A firm that hires out stop-motion film sets to schools and clubs needs a small, blocky humanoid robot figure that is posed by hand. Pupils of eight and over reset it for every frame, drop it, and pull at its limbs. It must hold each pose while the camera runs, without sagging or springing back, and stay tight from one hire to the next. It needs no power.

The figure should look like a set of plain, smooth blocks, with no visible fixings from the front. The body is pale, with a dark accent at the shoulders. Colour must not flake off under handling. It must stand freely on a table, also in mid-step on one foot. It travels in an existing case, whose slots limit its height and width.

This is a premium product: sturdy joints and a clean look come before low cost, but the small yearly number must not carry heavy start-up costs.

| Need | Target |
|---|---|
| Yearly volume | 200 figures |
| Height, standing | 90 to 115 mm |
| Width, arms hanging | 70 mm at most |
| Mass | 50 g at most |
| Pose | held under its own weight at every joint |
| Both feet | stands on a 5° slope |
| One foot | stands on a level table |
| Arm | hanging to raised, at least 170° |
| Elbow | folds at least 160° |
| Thigh, from standing | at least 70° forward, 40° back |
| Knee, from a straight leg | folds at least 130° |
| Finger push on hand or foot, joint at its stop | 10 N, no damage |
| Pull on head, hand or foot | 90 N, nothing comes off |
| Fall onto a hard floor | 75 cm, no break |
| Joint life | 5,000 movements each, pose still held |

**Design reasoning**

**What loads a 47 g figure**

Its own weight asks little; fingers ask much more. I estimate 47 g in all.

- A level arm: 4.3 g at about 28 mm gives 1.2 N mm at the shoulder.
- The worst knee: all that it carries on one leg with the thigh level, 0.40 N × 27.5 mm = 11 N mm.
- A push of 10 N at the hand, 52 mm from the shoulder: 520 N mm.
- The same push at the sole, 56 mm below the hip with the knee at its stop: 560 N mm.

The joints must therefore hold up to 11 N mm, yet survive hundreds at their stops.

**Friction that survives wear**

| Joint | Verdict |
|---|---|
| Nylon pin, tight in nylon | The grip lives on a few hundredths of a millimetre, and wear removes it |
| Captured ball everywhere | A 6 mm ball on a 4 mm stem swings less than 48° each way (90° − asin 2/3); the arm needs 170° |
| Metal pin with an O-ring | The ring is squeezed by 0.25 mm, so 0.02 mm of wear hardly matters. Chosen |

A 1 mm cord in a 0.75 mm gap is squeezed by 25 %. With H8 bores, h9 grooves and ±0.08 mm on the cord, that stays between 16 and 31 %. Pins run in 4 mm bores in the neck and arms, and in 6.5 mm bores in the shoulder turn, hips and knees.

The shoulder lift's pin has a head. On every other hinge a cross pin passes through a second groove beside the journal's axis. It keeps the link on at every angle. A snap-on pin would be quicker to fit, but a pull could undo it.

**Three hinges at each shoulder**

A 12 mm cube turns about an upright axis on the torso's cross bar. A knuckle swings about an axis along the cube, and the upper arm lifts about an axis that crosses it. In the knuckle the lift pin's tail is pressed through the swing pin, so load passes from metal to metal.

The forearm is a plate outside the upper arm, so the two can fold past each other. The hand's end is hollowed to a 27.9 mm radius about the elbow, and the upper arm's top stays within 27.6 mm. The hand therefore folds over the shoulder.

**A cranked thigh, so the leg can fold**

With the knee straight below the hip, the folded shin's front wall would lie up to 6.8 mm behind the axis, inside a hip block that reaches 7.2 mm back. I set the knee 13.5 mm behind and 24 mm below the hip. The price is that the figure stands with its hips turned about 29° forward.

**Standing on one foot**

With its arms posed alike, the figure's weight lies on its middle plane, and the flat of each sole begins 0.6 mm outside that plane. With a plain ankle hinge it falls over. The ankle is therefore a 6 mm ball that also rocks 4.5° sideways. A 3.5° lean moves the centre of mass, about 44 mm above the ankle, by 2.7 mm, which is 2.1 mm inside the sole.

A lever in the sole clamps the ball between two cones. A screw with a spring washer pulls it up: an estimated 55 N × 2.2/7.5 gives 16 N on the ball.

Ball and stem are one aluminium stud. A 90 N pull on a foot would bend a nylon stem with 90 × 4.7 / 6.28 mm³ = 67 MPa, above the roughly 48 MPa that PA12 bears, and a pupil could pull off a foot. The stud's knurled root is 8 mm across and sits 4 mm deep in the shin, under a round pad outside the ankle. About the middle of this seat the pull makes 90 × 7.3 = 657 N mm. If the walls alone carry it, the peak is 6 × 657 / (8 × 4²) + 90 / (8 × 4) = 34 MPa. A sideways pull on the foot runs along the stud, where only the pressed knurl holds it in the shin; that grip is still to be tested.

**Holding torque, axis by axis**

There are 15 joints. Slip torques are estimates, still to be tested.

| Axis | Own-weight load, N mm | Slip, N mm |
|---|---|---|
| Neck | near 0 | 10 |
| Shoulder swing, lift | 1.2 | 10 |
| Elbow | 0.4 (2.5 g at 17 mm) | 10 |
| Shoulder turn | near 0 upright; 1.7 bent level (4.3 g at 40 mm) | 34 |
| Hip | 8 (25 g bent level, arms overhead, 31 mm out) | 34 |
| Knee | 11 | 34 |
| Ankle | 4.1 (0.46 N × 8.9 mm to the sole's inner edge) | 30 |

At the worst tolerances I expect 4 N mm on a small pin and 14 on a large one, above every load when new. Rubber loses grip as it sets, and 14 leaves little over the knee's 11: aged rings must be measured, and the large ones squeezed harder if they fall short.

**Pins under a finger's push**

The lift pin's ring groove is 2.5 mm across: 520 / 1.53 mm³ = 339 MPa nominal, against a yield of 503 MPa for 7075-T6. The swing pin's cross hole leaves only 0.73 mm of metal on each side and relies on the pressed tail that fills it, so it needs a load test. Steel is stronger, but 2.3 cm³ of pins would gain about 12 g and take the figure past 50 g. The large pins are also drilled through at 3 mm.

**Materials and processes for 200 a year**

| Pieces | Material | Process |
|---|---|---|
| Torso, head, limbs, ankle clamps | PA12, pale grey | powder sintering, dyed; bores reamed or drilled |
| Shoulder yoke | PA12, black | the same |
| 13 pivot pins, 2 ankle studs | aluminium 7075-T6 | turned; swing pins cross-drilled |
| 13 O-rings | NBR | bought, 2.5 × 1 and 5 × 1 |
| 11 grooved pins | stainless steel | bought, 1 × 8 and 1.5 × 10 |
| 2 screws, 2 spring washers | steel | bought, 2 × 10 and M2 |

There are 18 different plastic shapes, and moulds for them don't pay at 200 a year. Filament printing shows its layers and is weak between them; common printing resins are brittle in a fall. Sintered nylon is tough, and dye goes into it and can't flake. Sintering doesn't hold a running fit, so the running bores are reamed. The dark accent is a separate piece, dyed on its own.

Most links have 0.3 mm between their faces; the foot has 0.55 mm to the shin, for its sideways rock. Fixings come in from the back, from hidden faces and through the sole. The pin pockets in forearm and shin are blind, so the outer skin stays whole, 0.8 mm thick over the pin.

**Assembly and service**

1. Press the knurled pins and the ankle studs into their links and fit the rings.
2. Glue and snap the yoke, with its neck pin, into the torso.
3. Join each shin and thigh, slide the foot over its ball, and fit clamp, washer and screw. Push the leg on its hip pin and cross-pin it.
4. Build each arm. The cube's cross pin goes in from below, so this comes before the arm is lowered onto the cross bar.
5. Cross-pin the arms from behind, then the head.

There are no cables. A slack ankle is tightened from the sole. A hinge's ring can be changed only by drilling out its cross pin or, at the shoulder lift, by forcing out the pressed pin.

**Check against the brief**

| Target | Verdict |
|---|---|
| 200 a year, no heavy start-up | Met: no moulds |
| Height | Met: 101 mm (8.3 + 23.9 + 27.5 + 41.4) |
| Width | Met: 61 mm over the forearms |
| Mass | 47 g estimated; to be weighed |
| Holds its pose | To be tested, also for spring-back of the rubber rings; estimates exceed every load when new |
| 5° slope | Met by calculation: tips at about 8° (7.35 mm half sole, mass centre about 52 mm up) |
| One foot, level | Met by calculation with the arms posed alike, with only about 2° in hand; one arm level on the raised leg's side shifts the mass centre by 4.3 × 28 / 47 = 2.6 mm and needs almost all of the 4.5° rock, to be tested |
| Arm, elbow | Met: 196°, 182° |
| Thigh | Met: 110 − 29 = 81° forward, 34 + 29 = 63° back |
| Knee | Met: 177 − 29 = 148° with the thigh raised; about 140° when standing, where the foot meets the torso first |
| 10 N push | To be tested: the swing pins' cross holes and the pins' nylon seats are doubtful |
| 90 N pull | Missed on paper at the pin seats of the shoulder blocks and elbows and, in a sideways pull, of the knees and hips; the ankle studs' seats bear a pull along the leg on paper, at 34 of 48 MPa; the studs' grip against a sideways pull, legs, head and the rest of the arms to be tested |
| Fall, joint life | To be tested |
| Cost | Not costed |

**Where it is weak**

- A sideways push at the hand puts 290 N mm into the elbow pin's 2.5 mm deep seat. If its walls alone carry that, the peak is 6 × 290 / (6 × 2.5²) = 46 MPa, about the nylon's limit. The 3 mm seat described next brings it to 32 MPa.
- A 90 N pull along the forearm, through the middle of the hand, puts 90 × 3.85 = 347 N mm into the same seat. If its walls alone carry that, the peak is 6 × 347 / (6 × 2.5²) + 90 / (6 × 2.5) = 61 MPa, beyond the nylon's limit, and a forearm could come away. Before release the seat must be 3 mm deep, in a plate 0.5 mm thicker: 6 × 324 / (6 × 3²) + 90 / (6 × 3) = 41 MPa. The model keeps the 2.5 mm seat.
- A 90 N pull down on a hand puts 90 × 11.8 = 1,060 N mm into the shoulder block's pin seat. If its walls alone carry that, the peak is 6 × 1,060 / (7 × 3.4²) = 79 MPa, beyond the nylon's limit; the cross bar takes a share only once the block has tilted onto it. This seat must be strengthened to bear the pull before release, or an arm could come away in a child's hand. At 7 mm across it would have to be at least 4.4 mm deep, but the swing pin's bore lies only 4 mm above the block's underside. How the block can hold both has still to be worked out; the model keeps the 3.4 mm seat.
- A 90 N pull along the leg puts 90 × 6 = 540 N mm into the knee pin's seat: 6 × 540 / (7 × 3.4²) + 90 / (7 × 3.4) = 44 MPa, too near the limit to count on. Pulled sideways, the foot puts 90 × 23.9 = 2,150 N mm there, about 160 MPa, and more into the hip; a leg could come off. A hand pulled sideways overloads even the deeper elbow seat. Before release these pins must be held at both ends or get far larger seats, at the elbow with a thicker pin too, since such a pull would also bend the present one at its 2.5 mm ring groove.
- Closed hinges suit rough hands, but not repair between hires.
- The thigh stops about 9° short of level, so the figure sits slightly slumped.
- Most hinges can rock by about 0.4 to 0.8°, from 0.04 to 0.08 mm of play.

design.py (build123d, millimetres) builds the pieces and their assembly, and ends with product, the parts list, where each made piece names the folder of its shop programs. Its other words: bodies: what moves as one, the first standing still; joins: how the copies of a body hold; joints: a tree, each at 0 in the pose drawn; stops: copies that meet at the end of a range; order: each copy with the way it comes from, and how far; show: about six seconds of the product at work; yearly: how many are made in a year; spec: the ratings, loads, sizes and flows of such a product; drives: what moves each axis; tolerances: datums, sizes and fits that matter, by piece. Part 1 of 2:

FILE: design.py
"""Poseable block robot figure: sixteen sintered nylon links on hidden metal pivots with friction rings, and on clamped ball ankles."""
from math import radians, sqrt, tan
from typing import NamedTuple

from build123d import *


# ---- General. Outlines are (y, z) unless said otherwise; handed pieces are drawn for the figure's left (+x).
GAP = 0.3  # between the faces of two links
EDGE_R = 0.3  # softened edges
BEVEL = 1.2  # outer rims of hands and shins, inner lower rims of the hips

# ---- Hinge: a turned pin, fast in one link, runs in the reamed bore of the next. An O-ring in its first groove brakes;
# a cross pin through its second groove keeps the link on at every angle. Lengths run from the face that carries the pin.
SMALL_D, LARGE_D = 4, 6.5  # reamed bores: in neck and arms; in shoulder turn, hips and knees
RUN_PLAY = 0.04  # off the pin's diameter
JOURNAL_L, SWING_L = 6.3, 10
HOLLOW_D = 3  # the large pins are drilled through, to save weight
CORD, GLAND = 1, 0.75  # metric O-rings 2.5 x 1 and 5 x 1, 80 Shore A, squeezed by a quarter
RING_Z, RING_W = {SMALL_D: 2, LARGE_D: 1.6}, 1.4  # where the ring's groove begins, and its width
SWING_RING_Z = RING_Z[SMALL_D] + SWING_L - JOURNAL_L  # on the long swing pin it lies near the tip, where the pin bends least
CROSS_D, CROSS_L = {SMALL_D: 1, LARGE_D: 1.5}, {SMALL_D: 8, LARGE_D: 10}  # grooved pins DIN 1473, in drilled holes
CROSS_OVER = {SMALL_D: 1.05, LARGE_D: 1.6}  # over their ridges
CROSS_PAST = {SMALL_D: 3, LARGE_D: 4.4}  # from the journal's axis to their far end
CROSS_IN, CROSS_PLAY = 0.25, 0.15  # their axis lies so far inside the bore; along their groove and over its floor
TIP_LAND, TIP_ROOM = 1.2, 0.5  # of the journal beyond that groove; of a blind bore beyond the journal
THROUGH = 1.2  # the same, where the bore comes out on a hidden face
LEAD_IN, MOUTH = 0.3, 0.4  # chamfers on the pins, and on the bores that take a ring
STUB_D, STUB_L = {SMALL_D: 6, LARGE_D: 7}, {SMALL_D: 2.5, LARGE_D: 3.4}  # the knurled end, pressed in warm like an insert
STUB_GRIP = 0.1  # tight in its pocket before the knurl is raised
BOSS_H, BOSS_WALL = 1, 1  # round that pocket on the neck and at the knee
DRILL_POINT = 118

# ---- In the knuckle the two pins cross: the lift pin's tail is pressed through the swing pin's shank, and locks it
SHANK_L = 7.8
TAIL_D, TAIL_L, TAIL_GRIP = 2.5, 3.8, 0.02
COLLAR_GRIP = 0.1  # the knuckle's hole for the lift pin is so much under the bore
LIFT_HEAD_D, LIFT_HEAD_L = 5.6, 0.7  # on the back of the upper arm

# ---- Ankle: a ball between two cups. A screw in the sole draws the lower cup up through a spring washer, and sets the friction
ANKLE_X, BALL_D, STEM_D = 9.5, 6, 4
ROOT_D, ROOT_L = 8, 4  # the stud's knurled end, pressed into the shin: deep enough for a 90 N pull on the foot
ROOT_WALL, ROOT_SKIN = 1.2, 0.8  # of the pad outside the ankle, round that end and over it
LIP_D, LIP_FLARE = 4.7, 0.6  # the lower cup's opening round the stem, and its widening toward the shin
ENTRY_D, ENTRY_DROP = 6.3, 0.6  # the ball's way into the foot, below the upper cup
CUP_PLAY = 0.2  # at the ball's poles and equator: the cups are 90 degree cones, which seat any ball on a ring
CLAMP_W, CLAMP_PLAY = 7.4, 0.25
CLAMP_SINK = 1.2  # inside the sole, so that the foot stands flat wherever ball and cups set the lever
CLAMP_HEEL_X, CLAMP_STEP_X, CLAMP_TOE_X, CLAMP_PAD = -8, -3, 3.1, 1  # from the ball's centre
CLAMP_TOP, CLAMP_TAIL_TOP, CLAMP_DRAW = -0.6, -2.6, 0.8  # the last is left for the screw to take up
CLAMP_BEVEL = 1.2  # on its step, so that the cup's rim ends blunt there
SCREW_X, SCREW_SEAT_Z = -5.3, -5.6
SCREW_D, SCREW_L, SCREW_HEAD_D, SCREW_HEAD_H = 2, 10, 3.8, 1.66  # thread-forming screw for plastics
PILOT_D, PILOT_TOP, SCREW_HOLE_D = 1.6, 4.5, 2.4
WASHER_D, WASHER_BORE, WASHER_H = 5, 2.2, 0.5  # DIN 137 M2, as fitted

# ---- Torso; origin in the middle of the hip axis
SPINE_W, CROTCH_Z = 10.6, -7
CHEST_Y = -5.5
BAR_L, BAR_Z0, BAR_Z1, BAR_Y1 = 35, 11.5, 17.5, 6.8
BAR_HOLLOW = 0.8  # in each end of the bar
BACK_Y, BACK_TOP_Z = 10, 14.2
SKIRT_W, SKIRT_T, SKIRT_Z = 26, 1.6, 0.5  # the plate behind the hips
SKIRT_BEVEL_Y, SKIRT_BEVEL_Z = 0.5, 0.8  # on its inner lower edge, which clears the hip block at the rear stop
CROTCH_R = 7
NECK_Y1, BACK_SLOPE_Y = 6.5, 4.8
SEAM = 0.2  # depth of the V seams down the neck and across its foot

# ---- Shoulder yoke; origin between the shoulder centres
SHOULDER_X, SHOULDER_Y = 12, 0.5
DISH_R, DOME_R, DOME_Z = 10.9, 9.9, 9
HUB_D, HUB_X, HUB_BORE, HUB_FLOOR_X = 6.6, 3, 5, 0.6
YOKE_W, TRAY_L, TRAY_T = 8.4, 14, 1
TENON_W, TENON_L = 6, 7  # below the tray, into the spine; the yoke is the same either way round
YOKE_PLAY = 0.15  # a side, filled with epoxy
CATCH_W, CATCH_H, CATCH_OUT, CATCH_Z, CATCH_LAND = 3.4, 1.8, 0.6, 4.6, 0.3
CATCH_PLAY = 0.3  # over the catches and under the dome, so that the tray alone seats

# ---- Head; origin on the neck axis, level with the shoulder centres
HEAD_W, HEAD_H = 10.6, 11.3
CHEEK_Y, NOSE_Y, NAPE_Y, NAPE_R = -10.5, -13, 6.7, 2

# ---- Shoulder block; origin in its middle
BLOCK, BLOCK_BEVEL = 12, 1.3
SWING_Y = -2.8

# ---- Knuckle and upper arm; origin where the swing and lift axes cross
LIFT_X = 11.8  # from the middle of the shoulder block
KNUCKLE, ARM_W, KNUCKLE_BEVEL = 6.4, 6.2, 0.7
KNUCKLE_STEP = [(3.2, 4.4), (1.2, 4.4), (0.4, 3.2)]
ELBOW_Y, ELBOW_Z, ELBOW_R = 3, -23.2, 5.6
ARM_BACK_Y, ARM_TOP_Z = 9.5, 4.4
ARM_FRONT = [(-2.6, -17.5), (-1.6, -16.9), (1, -7.1)]  # from the elbow up to the step, which passes the knuckle's corners

# ---- Forearm; origin on the elbow axis, hanging straight
PLATE_T, PLATE_FRONT, PLATE_BACK, PLATE_TOP = 3.3, -4.8, 7.2, 7
FOREARM_L, HAND_L, HAND_W, HAND_FRONT = 29, 11.5, 11.8, -11
HAND_BEVEL = 0.8
PALM_R = 27.9  # about the elbow: the hand folds over the shoulder
LEDGE = [(5.6, -9.5), (2.9, -18), (4.6, -19.7)]
ELBOW_HEEL_Y = ELBOW_Y + PLATE_BACK  # of the upper arm: it covers the whole end of the ledge when the arm is straight

# ---- Thigh; origin in the middle of the hip axis
HIP_X1, WAIST_X1, KNEE_X1 = 17.3, 11.6, 14.5
HIP_FRONT, HIP_BACK, HIP_TOP, HIP_R, HIP_BEVEL = -9, 7.2, 5.2, 12.7, 0.9
HIP_HEEL = [(HIP_BACK, 0.8), (6.2, 1.9), (4.4, 2.5), (2.2, 5.2)]
WAIST_BACK, WAIST_ROOT = (11.4, -8.6), [(5.5, -10), (6.8, -10.8)]
HIP_STOP_Y = (11, 7)  # ends of the waist's top, along the skirt's underside, on which it lands when the leg is swung back
KNEE_Y, KNEE_Z = 13.5, -24
KNEE_FRONT, KNEE_BACK, KNEE_BOTTOM, KNEE_SHOULDER, KNEE_CROWN = 6.8, 19.3, -31, -19, -16.7
WAIST_FOOT_Y = 16.6

# ---- Shin; origin in the middle of the knee axis
LEG_X0, LEG_X1 = 0.3, 18
SHIN_L, SLAB_W, SLAB_TOP_FRONT, SLAB_TOP_BACK = 23.9, 13.6, 5.9, 4.5
WALL_T, KNEE_SWEEP_R, ANKLE_SWEEP_R, GUSSET_R = 4.8, 8.9, 8.6, 1.6
NOTCH = [(5.9, -10.4), (4.4, -12.4), (1.2, -13.4)]  # (x, z)
SLAB_CORNER = 1

# ---- Foot; origin in the middle of the ankle axis
SOLE_Z, TOE_Y, HEEL_Y, HEEL_X = -8.3, -7.3, 8, 20
FOOT_TOP, HEEL_SLOPE = 6.3, [(3, 6.3), (8, 0)]
RIM_FRONT_Z, RIM_BACK_Z, FOOT_CORNER_R = -5, -7, 1
INSTEP_BLEND, FOOT_EDGE_R = 3, 1.2
FOOT_GAP, RIM_GAP = 0.55, 0.7  # to the shin, for the ankle's sideways rock

# ---- Pose: degrees for (left, right)
TURN, SWING, ELBOW = (38, 19), (-3, 0), (80, 104)
HIP, KNEE, ANKLE = (25, 36), (35.5, 74.5), (10, 27)
LEAN = 3.5  # over the left foot, so that the figure balances on it

# ---- Where the blocks meet, in the same degrees
TURN_RANGE = (-108, 106)  # with the arm held out; swung back, it turns on to about 135
LIFT_RANGE = (-34, 196)  # with the arm ahead, where its flat side lands on the shoulder block; beside the body -22 and 202
ELBOW_RANGE = (0, 182)
HIP_RANGE, KNEE_RANGE, ANKLE_RANGE = (-34, 110), (0, 177), (-83, 59)
ANKLE_ROCK, ANKLE_TWIST = 4.5, 3
ARM_OUT, ARM_AHEAD, ARM_LEVEL = 90, 45, 90  # lift or swing that takes an arm out of the way of its leg
SEATED = 90  # hip angle at which the folded leg clears the torso

# ---- Sizes that follow
SHOULDER_Z = BAR_Z1 + GAP + BLOCK / 2
NECK_TOP = BLOCK / 2  # above the shoulder centres
TRAY_TOP = BAR_Z1 - SHOULDER_Z
THIGH_X0, SLAB_X0 = SPINE_W / 2 + GAP, KNEE_X1 + GAP
KNUCKLE_X0, PLATE_X0 = BLOCK / 2 + GAP - LIFT_X, ARM_W / 2 + GAP
ARM_FRONT_Y = KNUCKLE / 2 + GAP
FOOT_X1 = SLAB_X0 - FOOT_GAP
LIFT_L = ARM_BACK_Y - KNUCKLE / 2 + CROSS_PLAY  # from the knuckle to the lift pin's head
COLLAR_L = (KNUCKLE - SMALL_D + RUN_PLAY) / 2  # of the lift pin in the knuckle, down to the swing pin
CLAMP_ROOF = CLAMP_TAIL_TOP + CLAMP_DRAW


def seat(at, axis, back):
    """The root of a journal: z along it, x toward the hidden face where its cross pin goes in."""
    return Plane(origin=at, z_dir=axis, x_dir=back)


# Each journal in the coordinates of the link that carries it.
NECK_SEAT = seat((0, 0, DOME_Z + BOSS_H), (0, 0, 1), (0, 1, 0))
TURN_SEAT = seat((0, 0, -BLOCK / 2), (0, 0, -1), (0, 1, 0))
SWING_SEAT = seat((KNUCKLE_X0, 0, 0), (-1, 0, 0), (0, 0, -1))
LIFT_SEAT = seat((0, KNUCKLE / 2, 0), (0, 1, 0), (1, 0, 0))
ELBOW_SEAT = seat((PLATE_X0, 0, 0), (-1, 0, 0), (0, 1, 0))
HIP_SEAT = seat((SPINE_W / 2, 0, 0), (1, 0, 0), (0, 1, 0))
KNEE_SEAT = seat((SLAB_X0 - BOSS_H, 0, 0), (-1, 0, 0), (0, 1, 0))
ANKLE_SEAT = seat((ANKLE_X, 0, -SHIN_L), (-1, 0, 0), (0, 1, 0))


def groove_d(d):
    return d - 2 * GLAND


def cross_z(d, length):
    """The middle of the cross pin's groove along a journal."""
    return length - TIP_LAND - (CROSS_D[d] + CROSS_PLAY) / 2


def cross_groove_d(d):
    return d - CROSS_D[d] - 2 * (CROSS_IN + CROSS_PLAY)


class Socket(NamedTuple):
    """A bore and its cross hole, in the coordinates of the link that has them."""
    place: Location  # of the journal's seat
    d: float
    length: float  # of the journal
    back: float  # from the axis to the face where the cross pin goes in
    beside: int = -1  # the side of the journal, along the seat's y, on which that pin passes
    room: float = TIP_ROOM  # past the journal's tip

    @property
    def cross(self):
        """The far end of the cross pin; z points to the mouth of its hole."""
        return self.place * Pos(-CROSS_PAST[self.d], self.beside * (self.d / 2 - CROSS_IN), cross_z(self.d, self.length)) * Rot(0, 90, 0)


NECK_SOCKET = Socket(NECK_SEAT.location, SMALL_D, JOURNAL_L, NAPE_Y)
TURN_SOCKET = Socket(Pos(SHOULDER_X, SHOULDER_Y, SHOULDER_Z) * TURN_SEAT.location, LARGE_D, JOURNAL_L, BACK_Y - SHOULDER_Y, room=THROUGH)
SWING_SOCKET = Socket(Pos(LIFT_X, SWING_Y, 0) * SWING_SEAT.location, SMALL_D, SWING_L, BLOCK / 2, beside=1)
ELBOW_SOCKET = Socket(Pos(0, ELBOW_Y, ELBOW_Z) * ELBOW_SEAT.location, SMALL_D, JOURNAL_L, ARM_BACK_Y - ELBOW_Y, room=THROUGH)
HIP_SOCKET = Socket(HIP_SEAT.location, LARGE_D, JOURNAL_L, HIP_BACK)
KNEE_SOCKET = Socket(Pos(0, KNEE_Y, KNEE_Z) * KNEE_SEAT.location, LARGE_D, JOURNAL_L, KNEE_BACK - KNEE_Y)


def drilled_hole(d, depth):
    """A hole that stands on the plane z = 0, with the drill's point below it."""
    with BuildPart() as hole:
        with BuildSketch(Plane.XZ):
            Polygon((0, -d / 2 / tan(radians(DRILL_POINT / 2))), (d / 2, 0), (d / 2, depth), (0, depth), align=None)
        revolve(axis=Axis.Z)
    return hole.part


def chamfered_bore(d, depth, mouth):
    """A flat-bottomed hole from z = 0 upward, chamfered at its mouth."""
    with BuildPart() as hole:
        with BuildSketch(Plane.XZ):
            Polygon((0, 0), (d / 2 + mouth, 0), (d / 2, mouth), (d / 2, depth), (0, depth), align=None)
        revolve(axis=Axis.Z)
    return hole.part


def socket_room(socket):
    """The bore for a journal, and the hole for its cross pin."""
    with BuildPart() as room:
        with Locations(socket.place * Pos(0, 0, GAP)):
            add(chamfered_bore(socket.d, socket.length + socket.room - GAP, MOUTH))
        with Locations(socket.cross):
            add(drilled_hole(CROSS_D[socket.d], CROSS_PAST[socket.d] + socket.back + GAP))
    return room.part


def pocket(d):
    """The hole under a seat for a pin's knurled end."""
    with BuildPart() as hole:
        add(chamfered_bore(STUB_D[d] - STUB_GRIP, STUB_L[d], LEAD_IN / 2), rotation=(180, 0, 0))
    return hole.part


def boss(d, play=0):
    """The boss under a seat; with play, its recess in the next link."""
    with BuildPart() as round_pad:
        with BuildSketch(Plane.XY.offset(play)):
            Circle(STUB_D[d] / 2 + BOSS_WALL + play)
        extrude(amount=-BOSS_H - play)
    return round_pad.part


def make_ankle_stud():
    """The ankle ball about the origin; the stem and its knurled root run to -z."""
    stem_l, root_r = SLAB_X0 - ANKLE_X, ROOT_D / 2
    stud_l = stem_l + ROOT_L
    with BuildPart() as stud:
        with BuildSketch(Plane.XZ):
            Circle(BALL_D / 2)
            Polygon((0, 0), (0, -stud_l), (root_r - LEAD_IN, -stud_l), (root_r, LEAD_IN - stud_l), (root_r, -stem_l),
                    (STEM_D / 2 + 2 * LEAD_IN, -stem_l), (STEM_D / 2, 2 * LEAD_IN - stem_l), (STEM_D / 2, 0), align=None)
            split(bisect_by=Plane.YZ)
        revolve(axis=Axis.Z)
    return stud.part


def cups():
    """The room for that ball, between two cones."""
    room_r, cone_r = BALL_D / 2 + CUP_PLAY, BALL_D / sqrt(2)
    with BuildPart() as room:
        Cylinder(room_r, 2 * room_r)
        chamfer(room.edges().filter_by(GeomType.CIRCLE), 2 * room_r - cone_r)
    return room.part


def side_plane(x):
    return Plane.YZ.offset(x)


def other_hand(part):
    with BuildPart() as mirrored:
        add(part)
        mirror(about=Plane.YZ, mode=Mode.REPLACE)
    return mirrored.part


def outer_edges(part):
    """The edges that a finger can feel: convex and not tangent."""
    beside = {}
    for face in part.faces():
        for edge in face.edges():
            beside.setdefault(edge, []).append(face)
    found = []
    for edge, faces in beside.items():
        at = edge.position_at(0.5)
        a, b = faces[0].normal_at(at), faces[-1].normal_at(at)
        if a.get_angle(b) > 20 and not part.is_inside(at + (a - b).normalized() * 0.02):
            found.append(edge)
    return ShapeList(found)


def make_torso():
    skirt_y, neck_z = BACK_Y - SKIRT_T, SHOULDER_Z + NECK_TOP
    with BuildPart() as torso:
        # cross bar and hip skirt, vaulted over the hip blocks and hollowed at the ends
        with BuildSketch(Plane.YZ):
            with BuildLine():
                vault = RadiusArc((0, BAR_Z0), (skirt_y, sqrt(BAR_Z0**2 - skirt_y**2)), BAR_Z0)
                Polyline(vault @ 1, (skirt_y, SKIRT_Z + SKIRT_BEVEL_Z), (skirt_y + SKIRT_BEVEL_Y, SKIRT_Z), (BACK_Y, SKIRT_Z),
                         (BACK_Y, BACK_TOP_Z), (BACK_SLOPE_Y, BAR_Z1), (CHEST_Y, BAR_Z1), (CHEST_Y, BAR_Z0), vault @ 0)
            make_face()
        extrude(amount=BAR_L / 2, both=True)
        with BuildSketch() as plan:
            with BuildLine():
                end = SagittaArc((BAR_L / 2, CHEST_Y), (BAR_L / 2, BAR_Y1), BAR_HOLLOW)
                Polyline(end @ 1, (SKIRT_W / 2, skirt_y), (SKIRT_W / 2, BACK_Y), (0, BACK_Y), (0, CHEST_Y), end @ 0)
            make_face()
            mirror(about=Plane.YZ)
            fillet(plan.vertices().filter_by(lambda corner: abs(corner.Y - skirt_y) > GAP), EDGE_R)
        extrude(amount=BAR_Z1, mode=Mode.INTERSECT)
        # spine and neck
        with BuildSketch(Plane.YZ) as spine:
            Polygon((CHEST_Y, CROTCH_Z), (BACK_Y, CROTCH_Z), (BACK_Y, BACK_TOP_Z), (NECK_Y1, BAR_Z1),
                    (NECK_Y1, neck_z), (CHEST_Y, neck_z), align=None)
            fillet(spine.vertices().group_by(Axis.Y)[0].sort_by(Axis.X)[-1], CROTCH_R)
            fillet(spine.vertices().group_by(Axis.X)[0].sort_by(Axis.Y)[0], EDGE_R)
        extrude(amount=SPINE_W / 2, both=True)
        # room for the shoulder blocks and the yoke
        with BuildPart(mode=Mode.SUBTRACT):
            with Locations(*[(side * SHOULDER_X, SHOULDER_Y, SHOULDER_Z) for side in (1, -1)]):
                Sphere(DISH_R, rotation=(0, 90, 0))
            split(bisect_by=Plane.XY.offset(BAR_Z1))
        with BuildSketch(Plane.XY.offset(BAR_Z1 - TRAY_T)):
            with Locations((0, SHOULDER_Y)):
                SlotOverall(TRAY_L + 2 * YOKE_PLAY, YOKE_W + 2 * YOKE_PLAY)
        extrude(amount=TRAY_T + BLOCK + GAP, mode=Mode.SUBTRACT)
        with BuildSketch(Plane.XY.offset(BAR_Z1 - TRAY_T)):
            with Locations((0, SHOULDER_Y)):
                Rectangle(TENON_W + 2 * YOKE_PLAY, YOKE_W + 2 * YOKE_PLAY)
        extrude(amount=-TENON_L - GAP, mode=Mode.SUBTRACT)
        with Locations((0, SHOULDER_Y, SHOULDER_Z + CATCH_Z - CATCH_H / 2)):
            Box(CATCH_W + 2 * YOKE_PLAY, YOKE_W + 2 * (CATCH_OUT + YOKE_PLAY), CATCH_H + 2 * CATCH_PLAY, mode=Mode.SUBTRACT)
        # seams down the neck and across its foot
        with BuildSketch(Plane.XY.offset(BAR_Z1)):
            with Locations((0, CHEST_Y)):
                RegularPolygon(SEAM, 4)
        extrude(amount=neck_z - BAR_Z1, mode=Mode.SUBTRACT)
        with BuildSketch(Plane.YZ):
            with Locations((CHEST_Y, BAR_Z1)):
                RegularPolygon(SEAM, 4)
        extrude(amount=SPINE_W / 2, both=True, mode=Mode.SUBTRACT)
        # on each side, the bore for the shoulder block's pin and the pocket for the hip pin
        with BuildPart(mode=Mode.SUBTRACT):
            add(socket_room(TURN_SOCKET))
            with Locations(HIP_SEAT):
                add(pocket(LARGE_D))
            mirror(about=Plane.YZ)
    return torso.part


def make_shoulder_yoke():
    half, cap_z, cap_front, cap_back = YOKE_W / 2, NECK_TOP + CATCH_PLAY, CHEST_Y - SHOULDER_Y, NECK_Y1 - SHOULDER_Y
    with BuildPart() as yoke:
        # core between the neck walls, and the dome that caps them
        Sphere(DOME_R)
        with BuildSketch(Plane.YZ):
            Polygon((-half, TRAY_TOP), (half, TRAY_TOP), (half, cap_z), (cap_back, cap_z), (cap_back, DOME_Z),
                    (cap_front, DOME_Z), (cap_front, cap_z), (-half, cap_z), align=None)
        extrude(amount=DOME_R, both=True, mode=Mode.INTERSECT)
        # the two dishes, each with a hollow hub
        with Locations((SHOULDER_X, 0, 0), (-SHOULDER_X, 0, 0)):
            Sphere(DISH_R, rotation=(0, 90, 0), mode=Mode.SUBTRACT)
        Cylinder(HUB_D / 2, 2 * HUB_X, rotation=(0, 90, 0))
        with Locations(*[seat((side * HUB_X, 0, 0), (side, 0, 0), (0, 1, 0)) for side in (1, -1)]):
            Cylinder(HUB_BORE / 2, 2 * (HUB_X - HUB_FLOOR_X), mode=Mode.SUBTRACT)
        # tray, let into the cross bar
        with BuildSketch(Plane.XY.offset(TRAY_TOP)):
            SlotOverall(TRAY_L, YOKE_W)
        extrude(amount=-TRAY_T)
        chamfer(yoke.edges().group_by(Axis.Z)[0], LEAD_IN)
        # tenon, which takes a push on the head into the spine
        with BuildSketch(Plane.XY.offset(TRAY_TOP)):
            Rectangle(TENON_W, YOKE_W)
        extrude(amount=-TRAY_T - TENON_L)
        chamfer(yoke.edges().group_by(Axis.Z)[0], 2 * LEAD_IN)
        # catches for the neck walls
        with BuildSketch(Plane.YZ):
            Polygon((half, CATCH_Z - CATCH_H), (half + CATCH_OUT, CATCH_Z - CATCH_LAND), (half + CATCH_OUT, CATCH_Z), (half, CATCH_Z), align=None)
            mirror(about=Plane.YZ)
        extrude(amount=CATCH_W / 2, both=True)
        with Locations(NECK_SEAT):
            add(boss(SMALL_D))
            add(pocket(SMALL_D), mode=Mode.SUBTRACT)
    return yoke.part


def make_head():
    with BuildPart() as head:
        with BuildSketch(Plane.XY.offset(NECK_TOP + GAP)):
            with BuildLine():
                face = ThreePointArc((-HEAD_W / 2, CHEEK_Y), (0, NOSE_Y), (HEAD_W / 2, CHEEK_Y))
                Polyline(face @ 1, (HEAD_W / 2, NAPE_Y), (-HEAD_W / 2, NAPE_Y), face @ 0)
            make_face()
        extrude(amount=HEAD_H)
        fillet(head.edges().filter_by(Axis.X).group_by(Axis.Z)[-1], NAPE_R)
        fillet(outer_edges(head.part), EDGE_R)
        # cup over the yoke's dome
        with BuildPart(mode=Mode.SUBTRACT):
            Sphere(DOME_R + GAP, rotation=(0, 0, -90))
            split(bisect_by=Plane.XY.offset(DOME_Z + GAP), keep=Keep.BOTTOM)
        with Locations(NECK_SEAT):
            add(boss(SMALL_D, GAP), mode=Mode.SUBTRACT)
        add(socket_room(NECK_SOCKET), mode=Mode.SUBTRACT)
    return head.part


def make_left_shoulder_block():
    with BuildPart() as block:
        Box(BLOCK, BLOCK, BLOCK)
        chamfer(block.edges().filter_by(Axis.X).group_by(Axis.Z)[-1].sort_by(Axis.Y)[0], BLOCK_BEVEL)
        fillet(block.edges(), EDGE_R)
        with Locations(TURN_SEAT):
            add(pocket(LARGE_D), mode=Mode.SUBTRACT)
        add(socket_room(SWING_SOCKET), mode=Mode.SUBTRACT)
    return block.part


def make_left_knuckle():
    half = KNUCKLE / 2
    with BuildPart() as knuckle:
        with BuildSketch(side_plane(KNUCKLE_X0)):
            Polygon((-half, half), (-half, -half), (half, -half), *KNUCKLE_STEP, align=None)
        extrude(amount=ARM_W / 2 - KNUCKLE_X0)
        chamfer(knuckle.edges().group_by(Axis.X)[-1].filter_by(lambda edge: edge.center().Y < half - 0.1), KNUCKLE_BEVEL)
        fillet(outer_edges(knuckle.part), EDGE_R)
        # holes for the swing pin's shank and the lift pin's collar
        with Locations(SWING_SEAT):
            add(chamfered_bore(SMALL_D, SHANK_L, LEAD_IN), rotation=(180, 0, 0), mode=Mode.SUBTRACT)
        with Locations(LIFT_SEAT):
            add(chamfered_bore(SMALL_D - COLLAR_GRIP, half, LEAD_IN), rotation=(180, 0, 0), mode=Mode.SUBTRACT)
    return knuckle.part


def make_left_upper_arm():
    crown_z = ELBOW_Z + sqrt((PALM_R - GAP) ** 2 - (ARM_BACK_Y - ELBOW_Y) ** 2)
    with BuildPart() as arm:
        with BuildSketch(Plane.YZ):
            with BuildLine():
                elbow = RadiusArc((ELBOW_Y, ELBOW_Z - ELBOW_R), (ELBOW_Y - ELBOW_R, ELBOW_Z), ELBOW_R)
                Polyline(elbow @ 1, *ARM_FRONT, (ARM_FRONT_Y, ARM_FRONT[-1][1]), (ARM_FRONT_Y, ARM_TOP_Z), (ARM_BACK_Y, crown_z),
                         (ARM_BACK_Y, ELBOW_Z), (ELBOW_HEEL_Y, ELBOW_Z - ELBOW_R), elbow @ 0)
            make_face()
        extrude(amount=ARM_W / 2, both=True)
        fillet(outer_edges(arm.part), EDGE_R)
        # the lift pin goes in from the back
        with Locations(LIFT_SEAT.offset(ARM_BACK_Y - KNUCKLE / 2)):
            add(chamfered_bore(SMALL_D, LIFT_L, MOUTH), rotation=(180, 0, 0), mode=Mode.SUBTRACT)
        add(socket_room(ELBOW_SOCKET), mode=Mode.SUBTRACT)
    return arm.part


def make_left_forearm():
    wrist_z, hand_x0 = HAND_L - FOREARM_L, PLATE_X0 + PLATE_T - HAND_W
    hand = [(HAND_FRONT, wrist_z), (HAND_FRONT, -FOREARM_L), (PLATE_BACK - HAND_BEVEL, -FOREARM_L), (PLATE_BACK, HAND_BEVEL - FOREARM_L)]
    with BuildPart() as forearm:
        # side plate, widening into the back of the hand
        with BuildSketch(side_plane(PLATE_X0)):
            Polygon((PLATE_BACK, PLATE_TOP), (PLATE_FRONT, PLATE_TOP), (PLATE_FRONT, wrist_z), *hand, align=None)
        extrude(amount=PLATE_T)
        rim = forearm.edges().group_by(Axis.X)[-1]
        chamfer(rim.filter_by(lambda edge: edge.center().Y > HAND_FRONT + 0.1 and abs(edge.center().Z - wrist_z) > 0.1), BEVEL)
        # end of the hand, hollowed about the elbow
        with BuildSketch(side_plane(hand_x0)):
            Polygon(*hand, (PLATE_BACK, wrist_z), align=None)
            Circle(PALM_R, mode=Mode.SUBTRACT)
        extrude(amount=PLATE_X0 - hand_x0)
        # ledge: the stop for the straight and the folded arm
        with BuildSketch(side_plane(hand_x0)):
            Polygon((PLATE_BACK, -ELBOW_R), (LEDGE[0][0], -ELBOW_R), *LEDGE, (PLATE_BACK, LEDGE[-1][1]), align=None)
        extrude(amount=PLATE_X0 - hand_x0)
        fillet(outer_edges(forearm.part), EDGE_R)
        with Locations(ELBOW_SEAT):
            add(pocket(SMALL_D), mode=Mode.SUBTRACT)
    return forearm.part


def make_left_thigh():
    stop = [Vector(y, SKIRT_Z).rotate(Axis.Z, HIP_RANGE[0]) for y in HIP_STOP_Y]
    with BuildPart() as thigh:
        with BuildPart() as hip:
            with BuildSketch(side_plane(THIGH_X0)):
                with BuildLine():
                    belly = RadiusArc((0, -HIP_R), (HIP_FRONT, -sqrt(HIP_R**2 - HIP_FRONT**2)), HIP_R)
                    Polyline(belly @ 0, (HIP_BACK, -HIP_R), *HIP_HEEL, (HIP_FRONT, HIP_TOP), belly @ 1)
                make_face()
            extrude(amount=HIP_X1 - THIGH_X0)
            chamfer(hip.edges().group_by(Axis.X)[0].sort_by(Axis.Z)[:2], BEVEL)
            chamfer(hip.edges().group_by(Axis.X)[-1].sort_by(Axis.Z)[-1], HIP_BEVEL)
            fillet(outer_edges(hip.part), EDGE_R)
        with BuildPart() as shank:
            # knee block with a round crown
            with BuildSketch(side_plane(THIGH_X0)):
                with BuildLine():
                    crown = ThreePointArc((KNEE_FRONT, KNEE_SHOULDER), (KNEE_Y, KNEE_CROWN), (KNEE_BACK, KNEE_SHOULDER))
                    Polyline(crown @ 1, (KNEE_BACK, KNEE_BOTTOM + BEVEL), (KNEE_BACK - BEVEL, KNEE_BOTTOM), (KNEE_FRONT, KNEE_BOTTOM), crown @ 0)
                make_face()
            extrude(amount=KNEE_X1 - THIGH_X0)
            # waist, rooted in the back of the hip block; its top is the hip's rear stop
            with BuildSketch(side_plane(THIGH_X0)):
                Polygon((KNEE_FRONT, KNEE_SHOULDER), (WAIST_FOOT_Y, KNEE_SHOULDER), WAIST_BACK, *stop, *WAIST_ROOT, align=None)
            extrude(amount=WAIST_X1 - THIGH_X0)
            fillet(outer_edges(shank.part), EDGE_R)
        add(socket_room(HIP_SOCKET), mode=Mode.SUBTRACT)
        with Locations(KNEE_SOCKET.place):
            add(boss(LARGE_D, GAP), mode=Mode.SUBTRACT)
        add(socket_room(KNEE_SOCKET), mode=Mode.SUBTRACT)
    return thigh.part


def make_left_shin():
    half, wall_top = SLAB_W / 2, KNEE_BOTTOM - KNEE_Z
    with BuildPart() as wall:
        # front wall, hollowed above for the knee and below for the foot
        with BuildSketch(side_plane(LEG_X0)):
            Polygon((-half, wall_top), (-half, -SHIN_L), (WALL_T - half, -SHIN_L), (WALL_T - half, wall_top), align=None)
            Circle(KNEE_SWEEP_R, mode=Mode.SUBTRACT)
        extrude(amount=SLAB_X0 - LEG_X0)
        with BuildSketch(Plane.XY.offset(-SHIN_L)) as arch:
            Rectangle(SLAB_X0, ANKLE_SWEEP_R, align=Align.MIN)
            fillet(arch.vertices().sort_by_distance((SLAB_X0, ANKLE_SWEEP_R))[0], GUSSET_R)
        revolve(axis=Axis((0, 0, -SHIN_L), (1, 0, 0)), mode=Mode.SUBTRACT)
        # notch in its inner corner
        with BuildSketch(Plane.XZ):
            with BuildLine():
                notch = ThreePointArc(*NOTCH)
                Polyline(notch @ 1, (0, NOTCH[-1][1]), (0, 0), (NOTCH[0][0], 0), notch @ 0)
            make_face()
        extrude(amount=SLAB_W, mode=Mode.SUBTRACT)
    with BuildPart() as shin:
        # side slab, round about the ankle
        with BuildSketch(side_plane(SLAB_X0)):
            with BuildLine():
                heel = ThreePointArc((-half, -SHIN_L), (0, -SHIN_L - half), (half, -SHIN_L))
                Polyline(heel @ 1, (half, SLAB_TOP_BACK - SLAB_CORNER), (half - SLAB_CORNER, SLAB_TOP_BACK),
                         (SLAB_CORNER - half, SLAB_TOP_FRONT), (-half, SLAB_TOP_FRONT - SLAB_CORNER), heel @ 0)
            make_face()
        extrude(amount=LEG_X1 - SLAB_X0)
        chamfer(shin.edges().group_by(Axis.X)[-1], BEVEL)
        add(wall.part)
        fillet(outer_edges(shin.part), EDGE_R)
        with Locations(KNEE_SEAT):
            add(boss(LARGE_D))
            add(pocket(LARGE_D), mode=Mode.SUBTRACT)
        # pad outside the ankle, and the pocket for the stud's root
        with BuildSketch(side_plane(LEG_X1)):
            with Locations((0, -SHIN_L)):
                Circle(ROOT_D / 2 + ROOT_WALL)
        extrude(amount=SLAB_X0 + ROOT_L + ROOT_SKIN - LEG_X1)
        fillet(shin.edges().group_by(Axis.X)[-1], EDGE_R)
        with Locations(ANKLE_SEAT.offset(ANKLE_X - SLAB_X0)):
            add(chamfered_bore(ROOT_D - STUB_GRIP, ROOT_L, LEAD_IN / 2), rotation=(180, 0, 0), mode=Mode.SUBTRACT)
    return shin.part


def make_left_foot():
    instep_r = ANKLE_SWEEP_R - FOOT_GAP
    with BuildPart() as foot:
        # block with a round instep that turns under the shin's wall
        with BuildSketch(side_plane(LEG_X0)) as outline:
            with BuildLine():
                instep = RadiusArc((TOE_Y, sqrt(instep_r**2 - TOE_Y**2)), (-sqrt(instep_r**2 - FOOT_TOP**2), FOOT_TOP), instep_r)
                Polyline(instep @ 1, *HEEL_SLOPE, (HEEL_Y, SOLE_Z), (TOE_Y, SOLE_Z), instep @ 0)
            make_face()
            fillet(outline.vertices().filter_by(lambda corner: corner.Y > SOLE_Z / 2), INSTEP_BLEND)
        extrude(amount=FOOT_X1 - LEG_X0)
        fillet(foot.edges().group_by(Axis.X)[-1].sort_by(Axis.Z)[1:], FOOT_EDGE_R)
        # rim of the sole, which cradles the slab and widens toward the heel
        with BuildPart():
            with BuildSketch(Plane.XY.offset(SOLE_Z)) as sole:
                Polygon((ANKLE_X, TOE_Y), (LEG_X1, TOE_Y), (HEEL_X, HEEL_Y), (ANKLE_X, HEEL_Y), align=None)
                fillet(sole.vertices().sort_by(Axis.X)[-2:], FOOT_CORNER_R)
            extrude(amount=RIM_FRONT_Z - SOLE_Z)
            with BuildSketch(side_plane(FOOT_X1)):
                Circle(SLAB_W / 2 + RIM_GAP)
                with Locations((0, RIM_BACK_Z)):
                    Rectangle(HEEL_Y, -RIM_BACK_Z, align=Align.MIN)
            extrude(amount=HEEL_X - FOOT_X1, mode=Mode.SUBTRACT)
        fillet(outer_edges(foot.part), EDGE_R)
        # pocket in the sole for the clamp
        heel_x, step_x, toe_x = ANKLE_X + CLAMP_HEEL_X - CLAMP_PLAY, ANKLE_X + CLAMP_STEP_X - CLAMP_PLAY, ANKLE_X + CLAMP_TOE_X + CLAMP_PLAY
        with BuildSketch(Plane.XZ):
            Polygon((heel_x, SOLE_Z), (toe_x, SOLE_Z), (toe_x, CLAMP_TOP + CLAMP_DRAW), (step_x, CLAMP_TOP + CLAMP_DRAW),
                    (step_x, CLAMP_ROOF), (heel_x, CLAMP_ROOF), align=None)
        extrude(amount=CLAMP_W / 2 + CLAMP_PLAY, both=True, mode=Mode.SUBTRACT)
        # upper cup, the ball's way in, and the screw's pilot hole
        with Locations((ANKLE_X, 0, 0)):
            add(cups(), mode=Mode.SUBTRACT)
        with BuildSketch(side_plane(ANKLE_X)):
            with Locations((0, -ENTRY_DROP)):
                Circle(ENTRY_D / 2)
        extrude(amount=FOOT_X1 - ANKLE_X, mode=Mode.SUBTRACT)
        with Locations((ANKLE_X + SCREW_X, 0, PILOT_TOP)):
            add(drilled_hole(PILOT_D, PILOT_TOP - CLAMP_ROOF), rotation=(180, 0, 0), mode=Mode.SUBTRACT)
    return foot.part


def make_ankle_clamp():
    """A lever about the ball's centre: the pad at its heel bears in the foot, its cup on the ball, the screw between them."""
    under_z, pad_x, lip_x = SOLE_Z + CLAMP_SINK, CLAMP_HEEL_X + CLAMP_PAD, sqrt(BALL_D**2 - LIP_D**2) / 2
    with BuildPart() as clamp:
        with BuildSketch(Plane.XZ):
            Polygon((CLAMP_HEEL_X, under_z), (CLAMP_TOE_X, under_z), (CLAMP_TOE_X, CLAMP_TOP),
                    (CLAMP_STEP_X + CLAMP_BEVEL, CLAMP_TOP), (CLAMP_STEP_X, CLAMP_TOP - CLAMP_BEVEL),
                    (CLAMP_STEP_X, CLAMP_TAIL_TOP), (pad_x + CLAMP_DRAW, CLAMP_TAIL_TOP), (pad_x, CLAMP_ROOF), (CLAMP_HEEL_X, CLAMP_ROOF), align=None)
        extrude(amount=CLAMP_W / 2, both=True)
        fillet(clamp.edges().filter_by(Axis.Z).filter_by(lambda edge: edge.bounding_box().min.Z < under_z + GAP), EDGE_R)
        # lower cup, with a lip behind the ball
        add(cups(), mode=Mode.SUBTRACT)
        with BuildSketch():
            Polygon((0, 0), (CLAMP_TOE_X, 0), (CLAMP_TOE_X, (LIP_D + LIP_FLARE) / 2), (lip_x, LIP_D / 2), (0, LIP_D / 2 - LIP_FLARE), align=None)
        revolve(axis=Axis.X, mode=Mode.SUBTRACT)
        # the screw's hole, and a recess for its head and washer that is open toward the heel
        with BuildSketch(Plane.XY.offset(SCREW_SEAT_Z)):
            with Locations((SCREW_X, 0)):
                Circle(SCREW_HOLE_D / 2)
        extrude(amount=-SCREW_SEAT_Z, mode=Mode.SUBTRACT)
        with BuildSketch(Plane.XY.offset(SCREW_SEAT_Z)):
            SlotCenterPoint((CLAMP_HEEL_X, 0), (SCREW_X, 0), WASHER_D + CLAMP_PLAY)
        extrude(amount=under_z - SCREW_SEAT_Z, mode=Mode.SUBTRACT)
    return clamp.part


def make_right_shoulder_block():
    return other_hand(make_left_shoulder_block())


def make_right_knuckle():
    return other_hand(make_left_knuckle())


def make_right_upper_arm():
    return other_hand(make_left_upper_arm())


def make_right_forearm():
    return other_hand(make_left_forearm())


def make_right_thigh():
    return other_hand(make_left_thigh())


def make_right_shin():
    return other_hand(make_left_shin())


def make_right_foot():
    return other_hand(make_left_foot())


def grooves(d, ring_z, length=None):
    """(from z, to z, diameter) of a journal's grooves: the ring's and, where it has a free end, the cross pin's."""
    found = [(ring_z, ring_z + RING_W, groove_d(d))]
    if length:
        found.append((length - TIP_LAND - CROSS_D[d] - CROSS_PLAY, length - TIP_LAND, cross_groove_d(d)))
    return found


def turned_pin(steps, cuts):
    """A pin of steps (from z, to z, diameter), less its grooves, chamfered at both ends."""
    with BuildPart() as pin:
        with BuildSketch(Plane.XZ):
            for z0, z1, d in steps:
                with Locations((0, z0)):
                    Rectangle(d / 2, z1 - z0, align=Align.MIN)
            for z0, z1, d in cuts:
                with Locations((d / 2, z0)):
                    Rectangle(d, z1 - z0, align=Align.MIN, mode=Mode.SUBTRACT)
        revolve(axis=Axis.Z)
        ends = pin.edges().filter_by(GeomType.CIRCLE).sort_by(Axis.Z)
        chamfer([ends[0], ends[-1]], LEAD_IN)
    return pin.part


# Each pin stands on its seat: its steps, and its grooves.
SMALL_PIN, LARGE_PIN = (([(-STUB_L[d], 0, STUB_D[d]), (0, JOURNAL_L, d - RUN_PLAY)], grooves(d, RING_Z[d], JOURNAL_L)) for d in (SMALL_D, LARGE_D))
SWING_PIN = [(-SHANK_L, SWING_L, SMALL_D - RUN_PLAY)], grooves(SMALL_D, SWING_RING_Z, SWING_L)
LIFT_PIN = [(-COLLAR_L - TAIL_L, -COLLAR_L, TAIL_D + TAIL_GRIP), (-COLLAR_L, LIFT_L, SMALL_D - RUN_PLAY),
            (LIFT_L, LIFT_L + LIFT_HEAD_L, LIFT_HEAD_D)], grooves(SMALL_D, RING_Z[SMALL_D])


def make_small_pivot_pin():
    return turned_pin(*SMALL_PIN)


def make_large_pivot_pin():
    with BuildPart() as pin:
        add(turned_pin(*LARGE_PIN))
        Hole(HOLLOW_D / 2)
    return pin.part


def make_lift_pin():
    return turned_pin(*LIFT_PIN)


def make_swing_pin():
    with BuildPart() as pin:
        add(turned_pin(*SWING_PIN))
        with Locations((0, 0, KNUCKLE_X0)):
            Cylinder(TAIL_D / 2, SMALL_D, rotation=(90, 0, 0), mode=Mode.SUBTRACT)
    return pin.part


def make_o_ring(d):
    with BuildPart() as ring:
        Torus((groove_d(d) + CORD) / 2, CORD / 2)
    return ring.part


def make_cross_pin(d):
    """Three rolled grooves, each between two ridges that bite into the hole."""
    size, point_l = CROSS_D[d], 0.3 * CROSS_D[d]
    with BuildPart() as pin:
        with BuildSketch(Plane.XY.offset(point_l)):
            Circle(size / 2)
            for ridge in (-17, 17):
                with PolarLocations(CROSS_OVER[d] / 2 - 0.07 * size, 3, start_angle=ridge + 90):
                    Circle(0.07 * size)
            with PolarLocations(size / 2, 3, start_angle=90):
                Rectangle(0.2 * size, 0.2 * size, rotation=45, mode=Mode.SUBTRACT)
        extrude(amount=CROSS_L[d] - point_l)
        Cone(0.38 * size, 0.49 * size, point_l, align=(Align.CENTER, Align.CENTER, Align.MIN))
    return pin.part


def make_ankle_screw():
    head_r, point_l = SCREW_HEAD_D / 2, 0.8 * SCREW_D
    with BuildPart() as screw:
        with BuildSketch(Plane.XZ) as section:
            Polygon((0, -SCREW_L), (SCREW_D / 10, -SCREW_L), (SCREW_D / 2, point_l - SCREW_L), (SCREW_D / 2, 0), (head_r, 0),
                    (head_r, SCREW_HEAD_H), (0, SCREW_HEAD_H), align=None)
            fillet(section.vertices().sort_by_distance((head_r, SCREW_HEAD_H))[0], SCREW_HEAD_H / 2)
        revolve(axis=Axis.Z)
        with BuildSketch(Plane.XY.offset(SCREW_HEAD_H)):
            for angle in (0, 90):
                Rectangle(SCREW_D, SCREW_D / 4, rotation=angle)
        extrude(amount=-SCREW_D / 2, mode=Mode.SUBTRACT)
    return screw.part


def make_spring_washer():
    with BuildPart() as washer:
        with BuildSketch():
            Circle(WASHER_D / 2)
            Circle(WASHER_BORE / 2, mode=Mode.SUBTRACT)
        extrude(amount=WASHER_H)
    return washer.part


# ---- Places of the links in the pose; index 0 is the left side, 1 the right
SIDES = ((0, 1), (1, -1))
STANCE_AT = Pos(0, 0, -SOLE_Z)
TORSO_AT = (STANCE_AT * Pos(ANKLE_X, 0, 0) * Rot(0, LEAN, 0) * Rot(ANKLE[0], 0, 0) * Pos(-ANKLE_X, 0, SHIN_L)
            * Rot(-KNEE[0], 0, 0) * Pos(0, -KNEE_Y, -KNEE_Z) * Rot(HIP[0], 0, 0))
YOKE_AT = TORSO_AT * Pos(0, SHOULDER_Y, SHOULDER_Z)
BLOCK_AT = [YOKE_AT * Pos(side * SHOULDER_X, 0, 0) * Rot(0, 0, side * TURN[i]) for i, side in SIDES]
ARM_AT = [BLOCK_AT[i] * Pos(side * LIFT_X, SWING_Y, 0) * Rot(-SWING[i], 0, 0) for i, side in SIDES]
FOREARM_AT = [ARM_AT[i] * Pos(0, ELBOW_Y, ELBOW_Z) * Rot(-ELBOW[i], 0, 0) for i, side in SIDES]
THIGH_AT = [TORSO_AT * Rot(-HIP[i], 0, 0) for i, side in SIDES]
SHIN_AT = [THIGH_AT[i] * Pos(0, KNEE_Y, KNEE_Z) * Rot(KNEE[i], 0, 0) for i, side in SIDES]
FOOT_AT = [STANCE_AT, SHIN_AT[1] * Pos(0, 0, -SHIN_L) * Rot(-ANKLE[1], 0, 0)]


def both_sides(links, place):
    """A place in a left link, in the product, and its mirror image in the right link."""
    plane = Plane(place) if isinstance(place, Location) else place
    return [links[i] * Plane(*((side * v.X, v.Y, v.Z) for v in (plane.origin, plane.x_dir, plane.z_dir))).location for i, side in SIDES]

# Each journal in the product
NECK_PIVOT, TURN_PIVOT, HIP_PIVOT = YOKE_AT * NECK_SEAT.location, both_sides(BLOCK_AT, TURN_SEAT), both_sides([TORSO_AT] * 2, HIP_SEAT)
SWING_PIVOT, LIFT_PIVOT, ELBOW_PIVOT = both_sides(ARM_AT, SWING_SEAT), both_sides(ARM_AT, LIFT_SEAT), both_sides(FOREARM_AT, ELBOW_SEAT)
KNEE_PIVOT, ANKLE_PIVOT = both_sides(SHIN_AT, KNEE_SEAT), both_sides(SHIN_AT, ANKLE_SEAT)
SMALL_PINS_AT, LARGE_PINS_AT = [*ELBOW_PIVOT, NECK_PIVOT], [*TURN_PIVOT, *HIP_PIVOT, *KNEE_PIVOT]
SMALL_RINGS_AT = [*(pivot * Pos(0, 0, SWING_RING_Z + RING_W / 2) for pivot in SWING_PIVOT),
                  *(pivot * Pos(0, 0, RING_Z[SMALL_D] + RING_W / 2) for pivot in (*LIFT_PIVOT, *SMALL_PINS_AT))]
LARGE_RINGS_AT = [pivot * Pos(0, 0, RING_Z[LARGE_D] + RING_W / 2) for pivot in LARGE_PINS_AT]
SMALL_CROSS_AT = [*both_sides(BLOCK_AT, SWING_SOCKET.cross), *both_sides(ARM_AT, ELBOW_SOCKET.cross), YOKE_AT * NECK_SOCKET.cross]
LARGE_CROSS_AT = [*both_sides([TORSO_AT] * 2, TURN_SOCKET.cross), *both_sides(THIGH_AT, HIP_SOCKET.cross), *both_sides(THIGH_AT, KNEE_SOCKET.cross)]
CLAMP_AT = both_sides(FOOT_AT, Plane.XY.shift_origin((ANKLE_X, 0, 0)))
WASHER_AT = [place * Pos(SCREW_X, 0, SCREW_SEAT_Z) * Rot(180, 0, 0) for place in CLAMP_AT]

if __name__ == "__main__":
    small_pin, large_pin, swing_pin, lift_pin = make_small_pivot_pin(), make_large_pivot_pin(), make_swing_pin(), make_lift_pin()
    small_ring, large_ring = make_o_ring(SMALL_D), make_o_ring(LARGE_D)
    small_cross_pin, large_cross_pin = make_cross_pin(SMALL_D), make_cross_pin(LARGE_D)
    ankle_stud, ankle_clamp, spring_washer, ankle_screw = make_ankle_stud(), make_ankle_clamp(), make_spring_washer(), make_ankle_screw()
    assembly = Compound(children=[
        TORSO_AT * make_torso(),  # Torso-1
        YOKE_AT * make_shoulder_yoke(),  # Shoulder yoke-1
        YOKE_AT * make_head(),  # Head-1
        BLOCK_AT[0] * make_left_shoulder_block(),  # Left shoulder block-1
        ARM_AT[0] * make_left_knuckle(),  # Left knuckle-1
        ARM_AT[0] * make_left_upper_arm(),  # Left upper arm-1
        FOREARM_AT[0] * make_left_forearm(),  # Left forearm-1
        BLOCK_AT[1] * make_right_shoulder_block(),  # Right shoulder block-1
        ARM_AT[1] * make_right_knuckle(),  # Right knuckle-1
        ARM_AT[1] * make_right_upper_arm(),  # Right upper arm-1
        FOREARM_AT[1] * make_right_forearm(),  # Right forearm-1
        THIGH_AT[0] * make_left_thigh(),  # Left thigh-1
        SHIN_AT[0] * make_left_shin(),  # Left shin-1
        FOOT_AT[0] * make_left_foot(),  # Left foot-1
        THIGH_AT[1] * make_right_thigh(),  # Right thigh-1
        SHIN_AT[1] * make_right_shin(),  # Right shin-1
        FOOT_AT[1] * make_right_foot(),  # Right foot-1
        *[place * small_pin for place in SMALL_PINS_AT],  # Small pivot pin
        *[place * large_pin for place in LARGE_PINS_AT],  # Large pivot pin
        *[place * swing_pin for place in SWING_PIVOT],  # Swing pin
        *[place * lift_pin for place in LIFT_PIVOT],  # Lift pin
        *[place * ankle_stud for place in ANKLE_PIVOT],  # Ankle stud
        *[place * small_ring for place in SMALL_RINGS_AT],  # Small friction ring
        *[place * large_ring for place in LARGE_RINGS_AT],  # Large friction ring
        *[place * small_cross_pin for place in SMALL_CROSS_AT],  # Small cross pin
        *[place * large_cross_pin for place in LARGE_CROSS_AT],  # Large cross pin
        *[place * ankle_clamp for place in CLAMP_AT],  # Ankle clamp
        *[place * spring_washer for place in WASHER_AT],  # Ankle spring washer
        *[place * Pos(0, 0, WASHER_H) * ankle_screw for place in WASHER_AT],  # Ankle screw
    ])

GREY, BLACK = "#c6c8e2 plastic", "black plastic"
HANDS = ("Left", "Right")
LIMBS = ["shoulder block", "knuckle", "upper arm", "forearm", "thigh", "shin", "foot"]
PRINTED = ["Torso", "Shoulder yoke", "Head", *(f"{hand} {limb}" for hand in HANDS for limb in LIMBS), "Ankle clamp"]
TURNED = ["Small pivot pin", "Large pivot pin", "Swing pin", "Lift pin", "Ankle stud"]


def pairs(piece, count):
    """The copies of a piece, left and right, joint by joint."""
    return ([f"{piece}-{2 * n + 1 + i}" for i, _ in SIDES] for n in range(count))


TURN_PIN, HIP_PIN, KNEE_PIN = pairs("Large pivot pin", 3)
TURN_RING, HIP_RING, KNEE_RING = pairs("Large friction ring", 3)
TURN_CROSS, HIP_CROSS, KNEE_CROSS = pairs("Large cross pin", 3)
SWING_RING, LIFT_RING, ELBOW_RING = pairs("Small friction ring", 3)
SWING_CROSS, ELBOW_CROSS = pairs("Small cross pin", 2)
NECK_PIN, NECK_RING, NECK_CROSS = "Small pivot pin-3", "Small friction ring-7", "Small cross pin-5"


def along(place, x=0, y=0, z=0):
    """A direction of a link, in the product."""
    return [round(v, 6) for v in (place * Pos(x, y, z)).position - place.position]


def joint(name, on, moves, pivot, axis, rubbing, **more):
    """A joint that stays where it is set, because two pieces rub."""
    return {"name": name, "type": "hinge", "on": on, "moves": moves, "at": list(pivot.position), "axis": axis, "holds_by": rubbing, **more}


def from_pose(limits, pose):
    return [limit - pose for limit in limits]


def put(copy, place, way=1, travel=20):
    """It comes straight in along z of that place, from +z or -z."""
    return {"put": [copy], "from": along(place, z=way), "travel": travel}


def legs(hip, knee, ankle):
    """Both soles flat on the floor, with the legs bent alike."""
    pose = {"left ankle.lean": LEAN}
    for i, _ in SIDES:
        hand = HANDS[i].lower()
        pose |= {f"{hand} hip": hip - HIP[i], f"{hand} knee": knee - KNEE[i], f"{hand} ankle.turn": ankle - ANKLE[i]}
    return pose


def arm_pose(i, turn, swing, lift, elbow):
    hand = HANDS[i].lower()
    return {f"{hand} shoulder turn": turn - TURN[i], f"{hand} shoulder swing": swing - SWING[i],
            f"{hand} shoulder lift": lift, f"{hand} elbow": elbow - ELBOW[i]}


def arms(*angles):
    return arm_pose(0, *angles) | arm_pose(1, *angles)


STAND, SQUAT = legs(33.5, 35, 1.5), legs(92, 100, 20)
STRIDE = dict.fromkeys([*STAND, *arms(0, 0, 0, 0), "neck"], 0)
show = [
    {"move": STAND | arms(15, 0, 15, 90), "seconds": 0.8},
    {"move": arms(0, 0, 90, 10) | {"neck": 50}, "seconds": 1},
    {"move": SQUAT | arms(0, 85, 20, 10) | {"neck": 0}, "seconds": 1.3},
    {"move": STAND | arm_pose(0, 0, 0, 165, 10) | arm_pose(1, 10, 10, 0, 175) | {"neck": -45}, "seconds": 1.4},
    {"move": arms(30, 20, 10, 90) | {"neck": 0}, "seconds": 1},
    {"move": STRIDE, "seconds": 0.8},
]

UP = along(TORSO_AT, z=1)
bodies = {"left foot": [], "torso": ["Torso-1", "Shoulder yoke-1", NECK_PIN, NECK_RING, *TURN_CROSS, *HIP_PIN, *HIP_RING], "head": ["Head-1", NECK_CROSS]}
joints, stops, arm_order = [], [], []
order = [
    {"put": ["Torso-1"]}, *(put(HIP_PIN[i], HIP_PIVOT[i]) for i, _ in SIDES),
    {"group": "yoke", "steps": [{"put": ["Shoulder yoke-1"]}, put(NECK_PIN, NECK_PIVOT), put(NECK_RING, NECK_PIVOT)]},
    put("@yoke", NECK_PIVOT, travel=BLOCK + 2 * TENON_L),
]
joins = [["Shoulder yoke-1", "Torso-1", "glue"], ["Shoulder yoke-1", "Torso-1", "snap"],
         [NECK_PIN, "Shoulder yoke-1", "press"], [NECK_CROSS, "Head-1", "press"]]
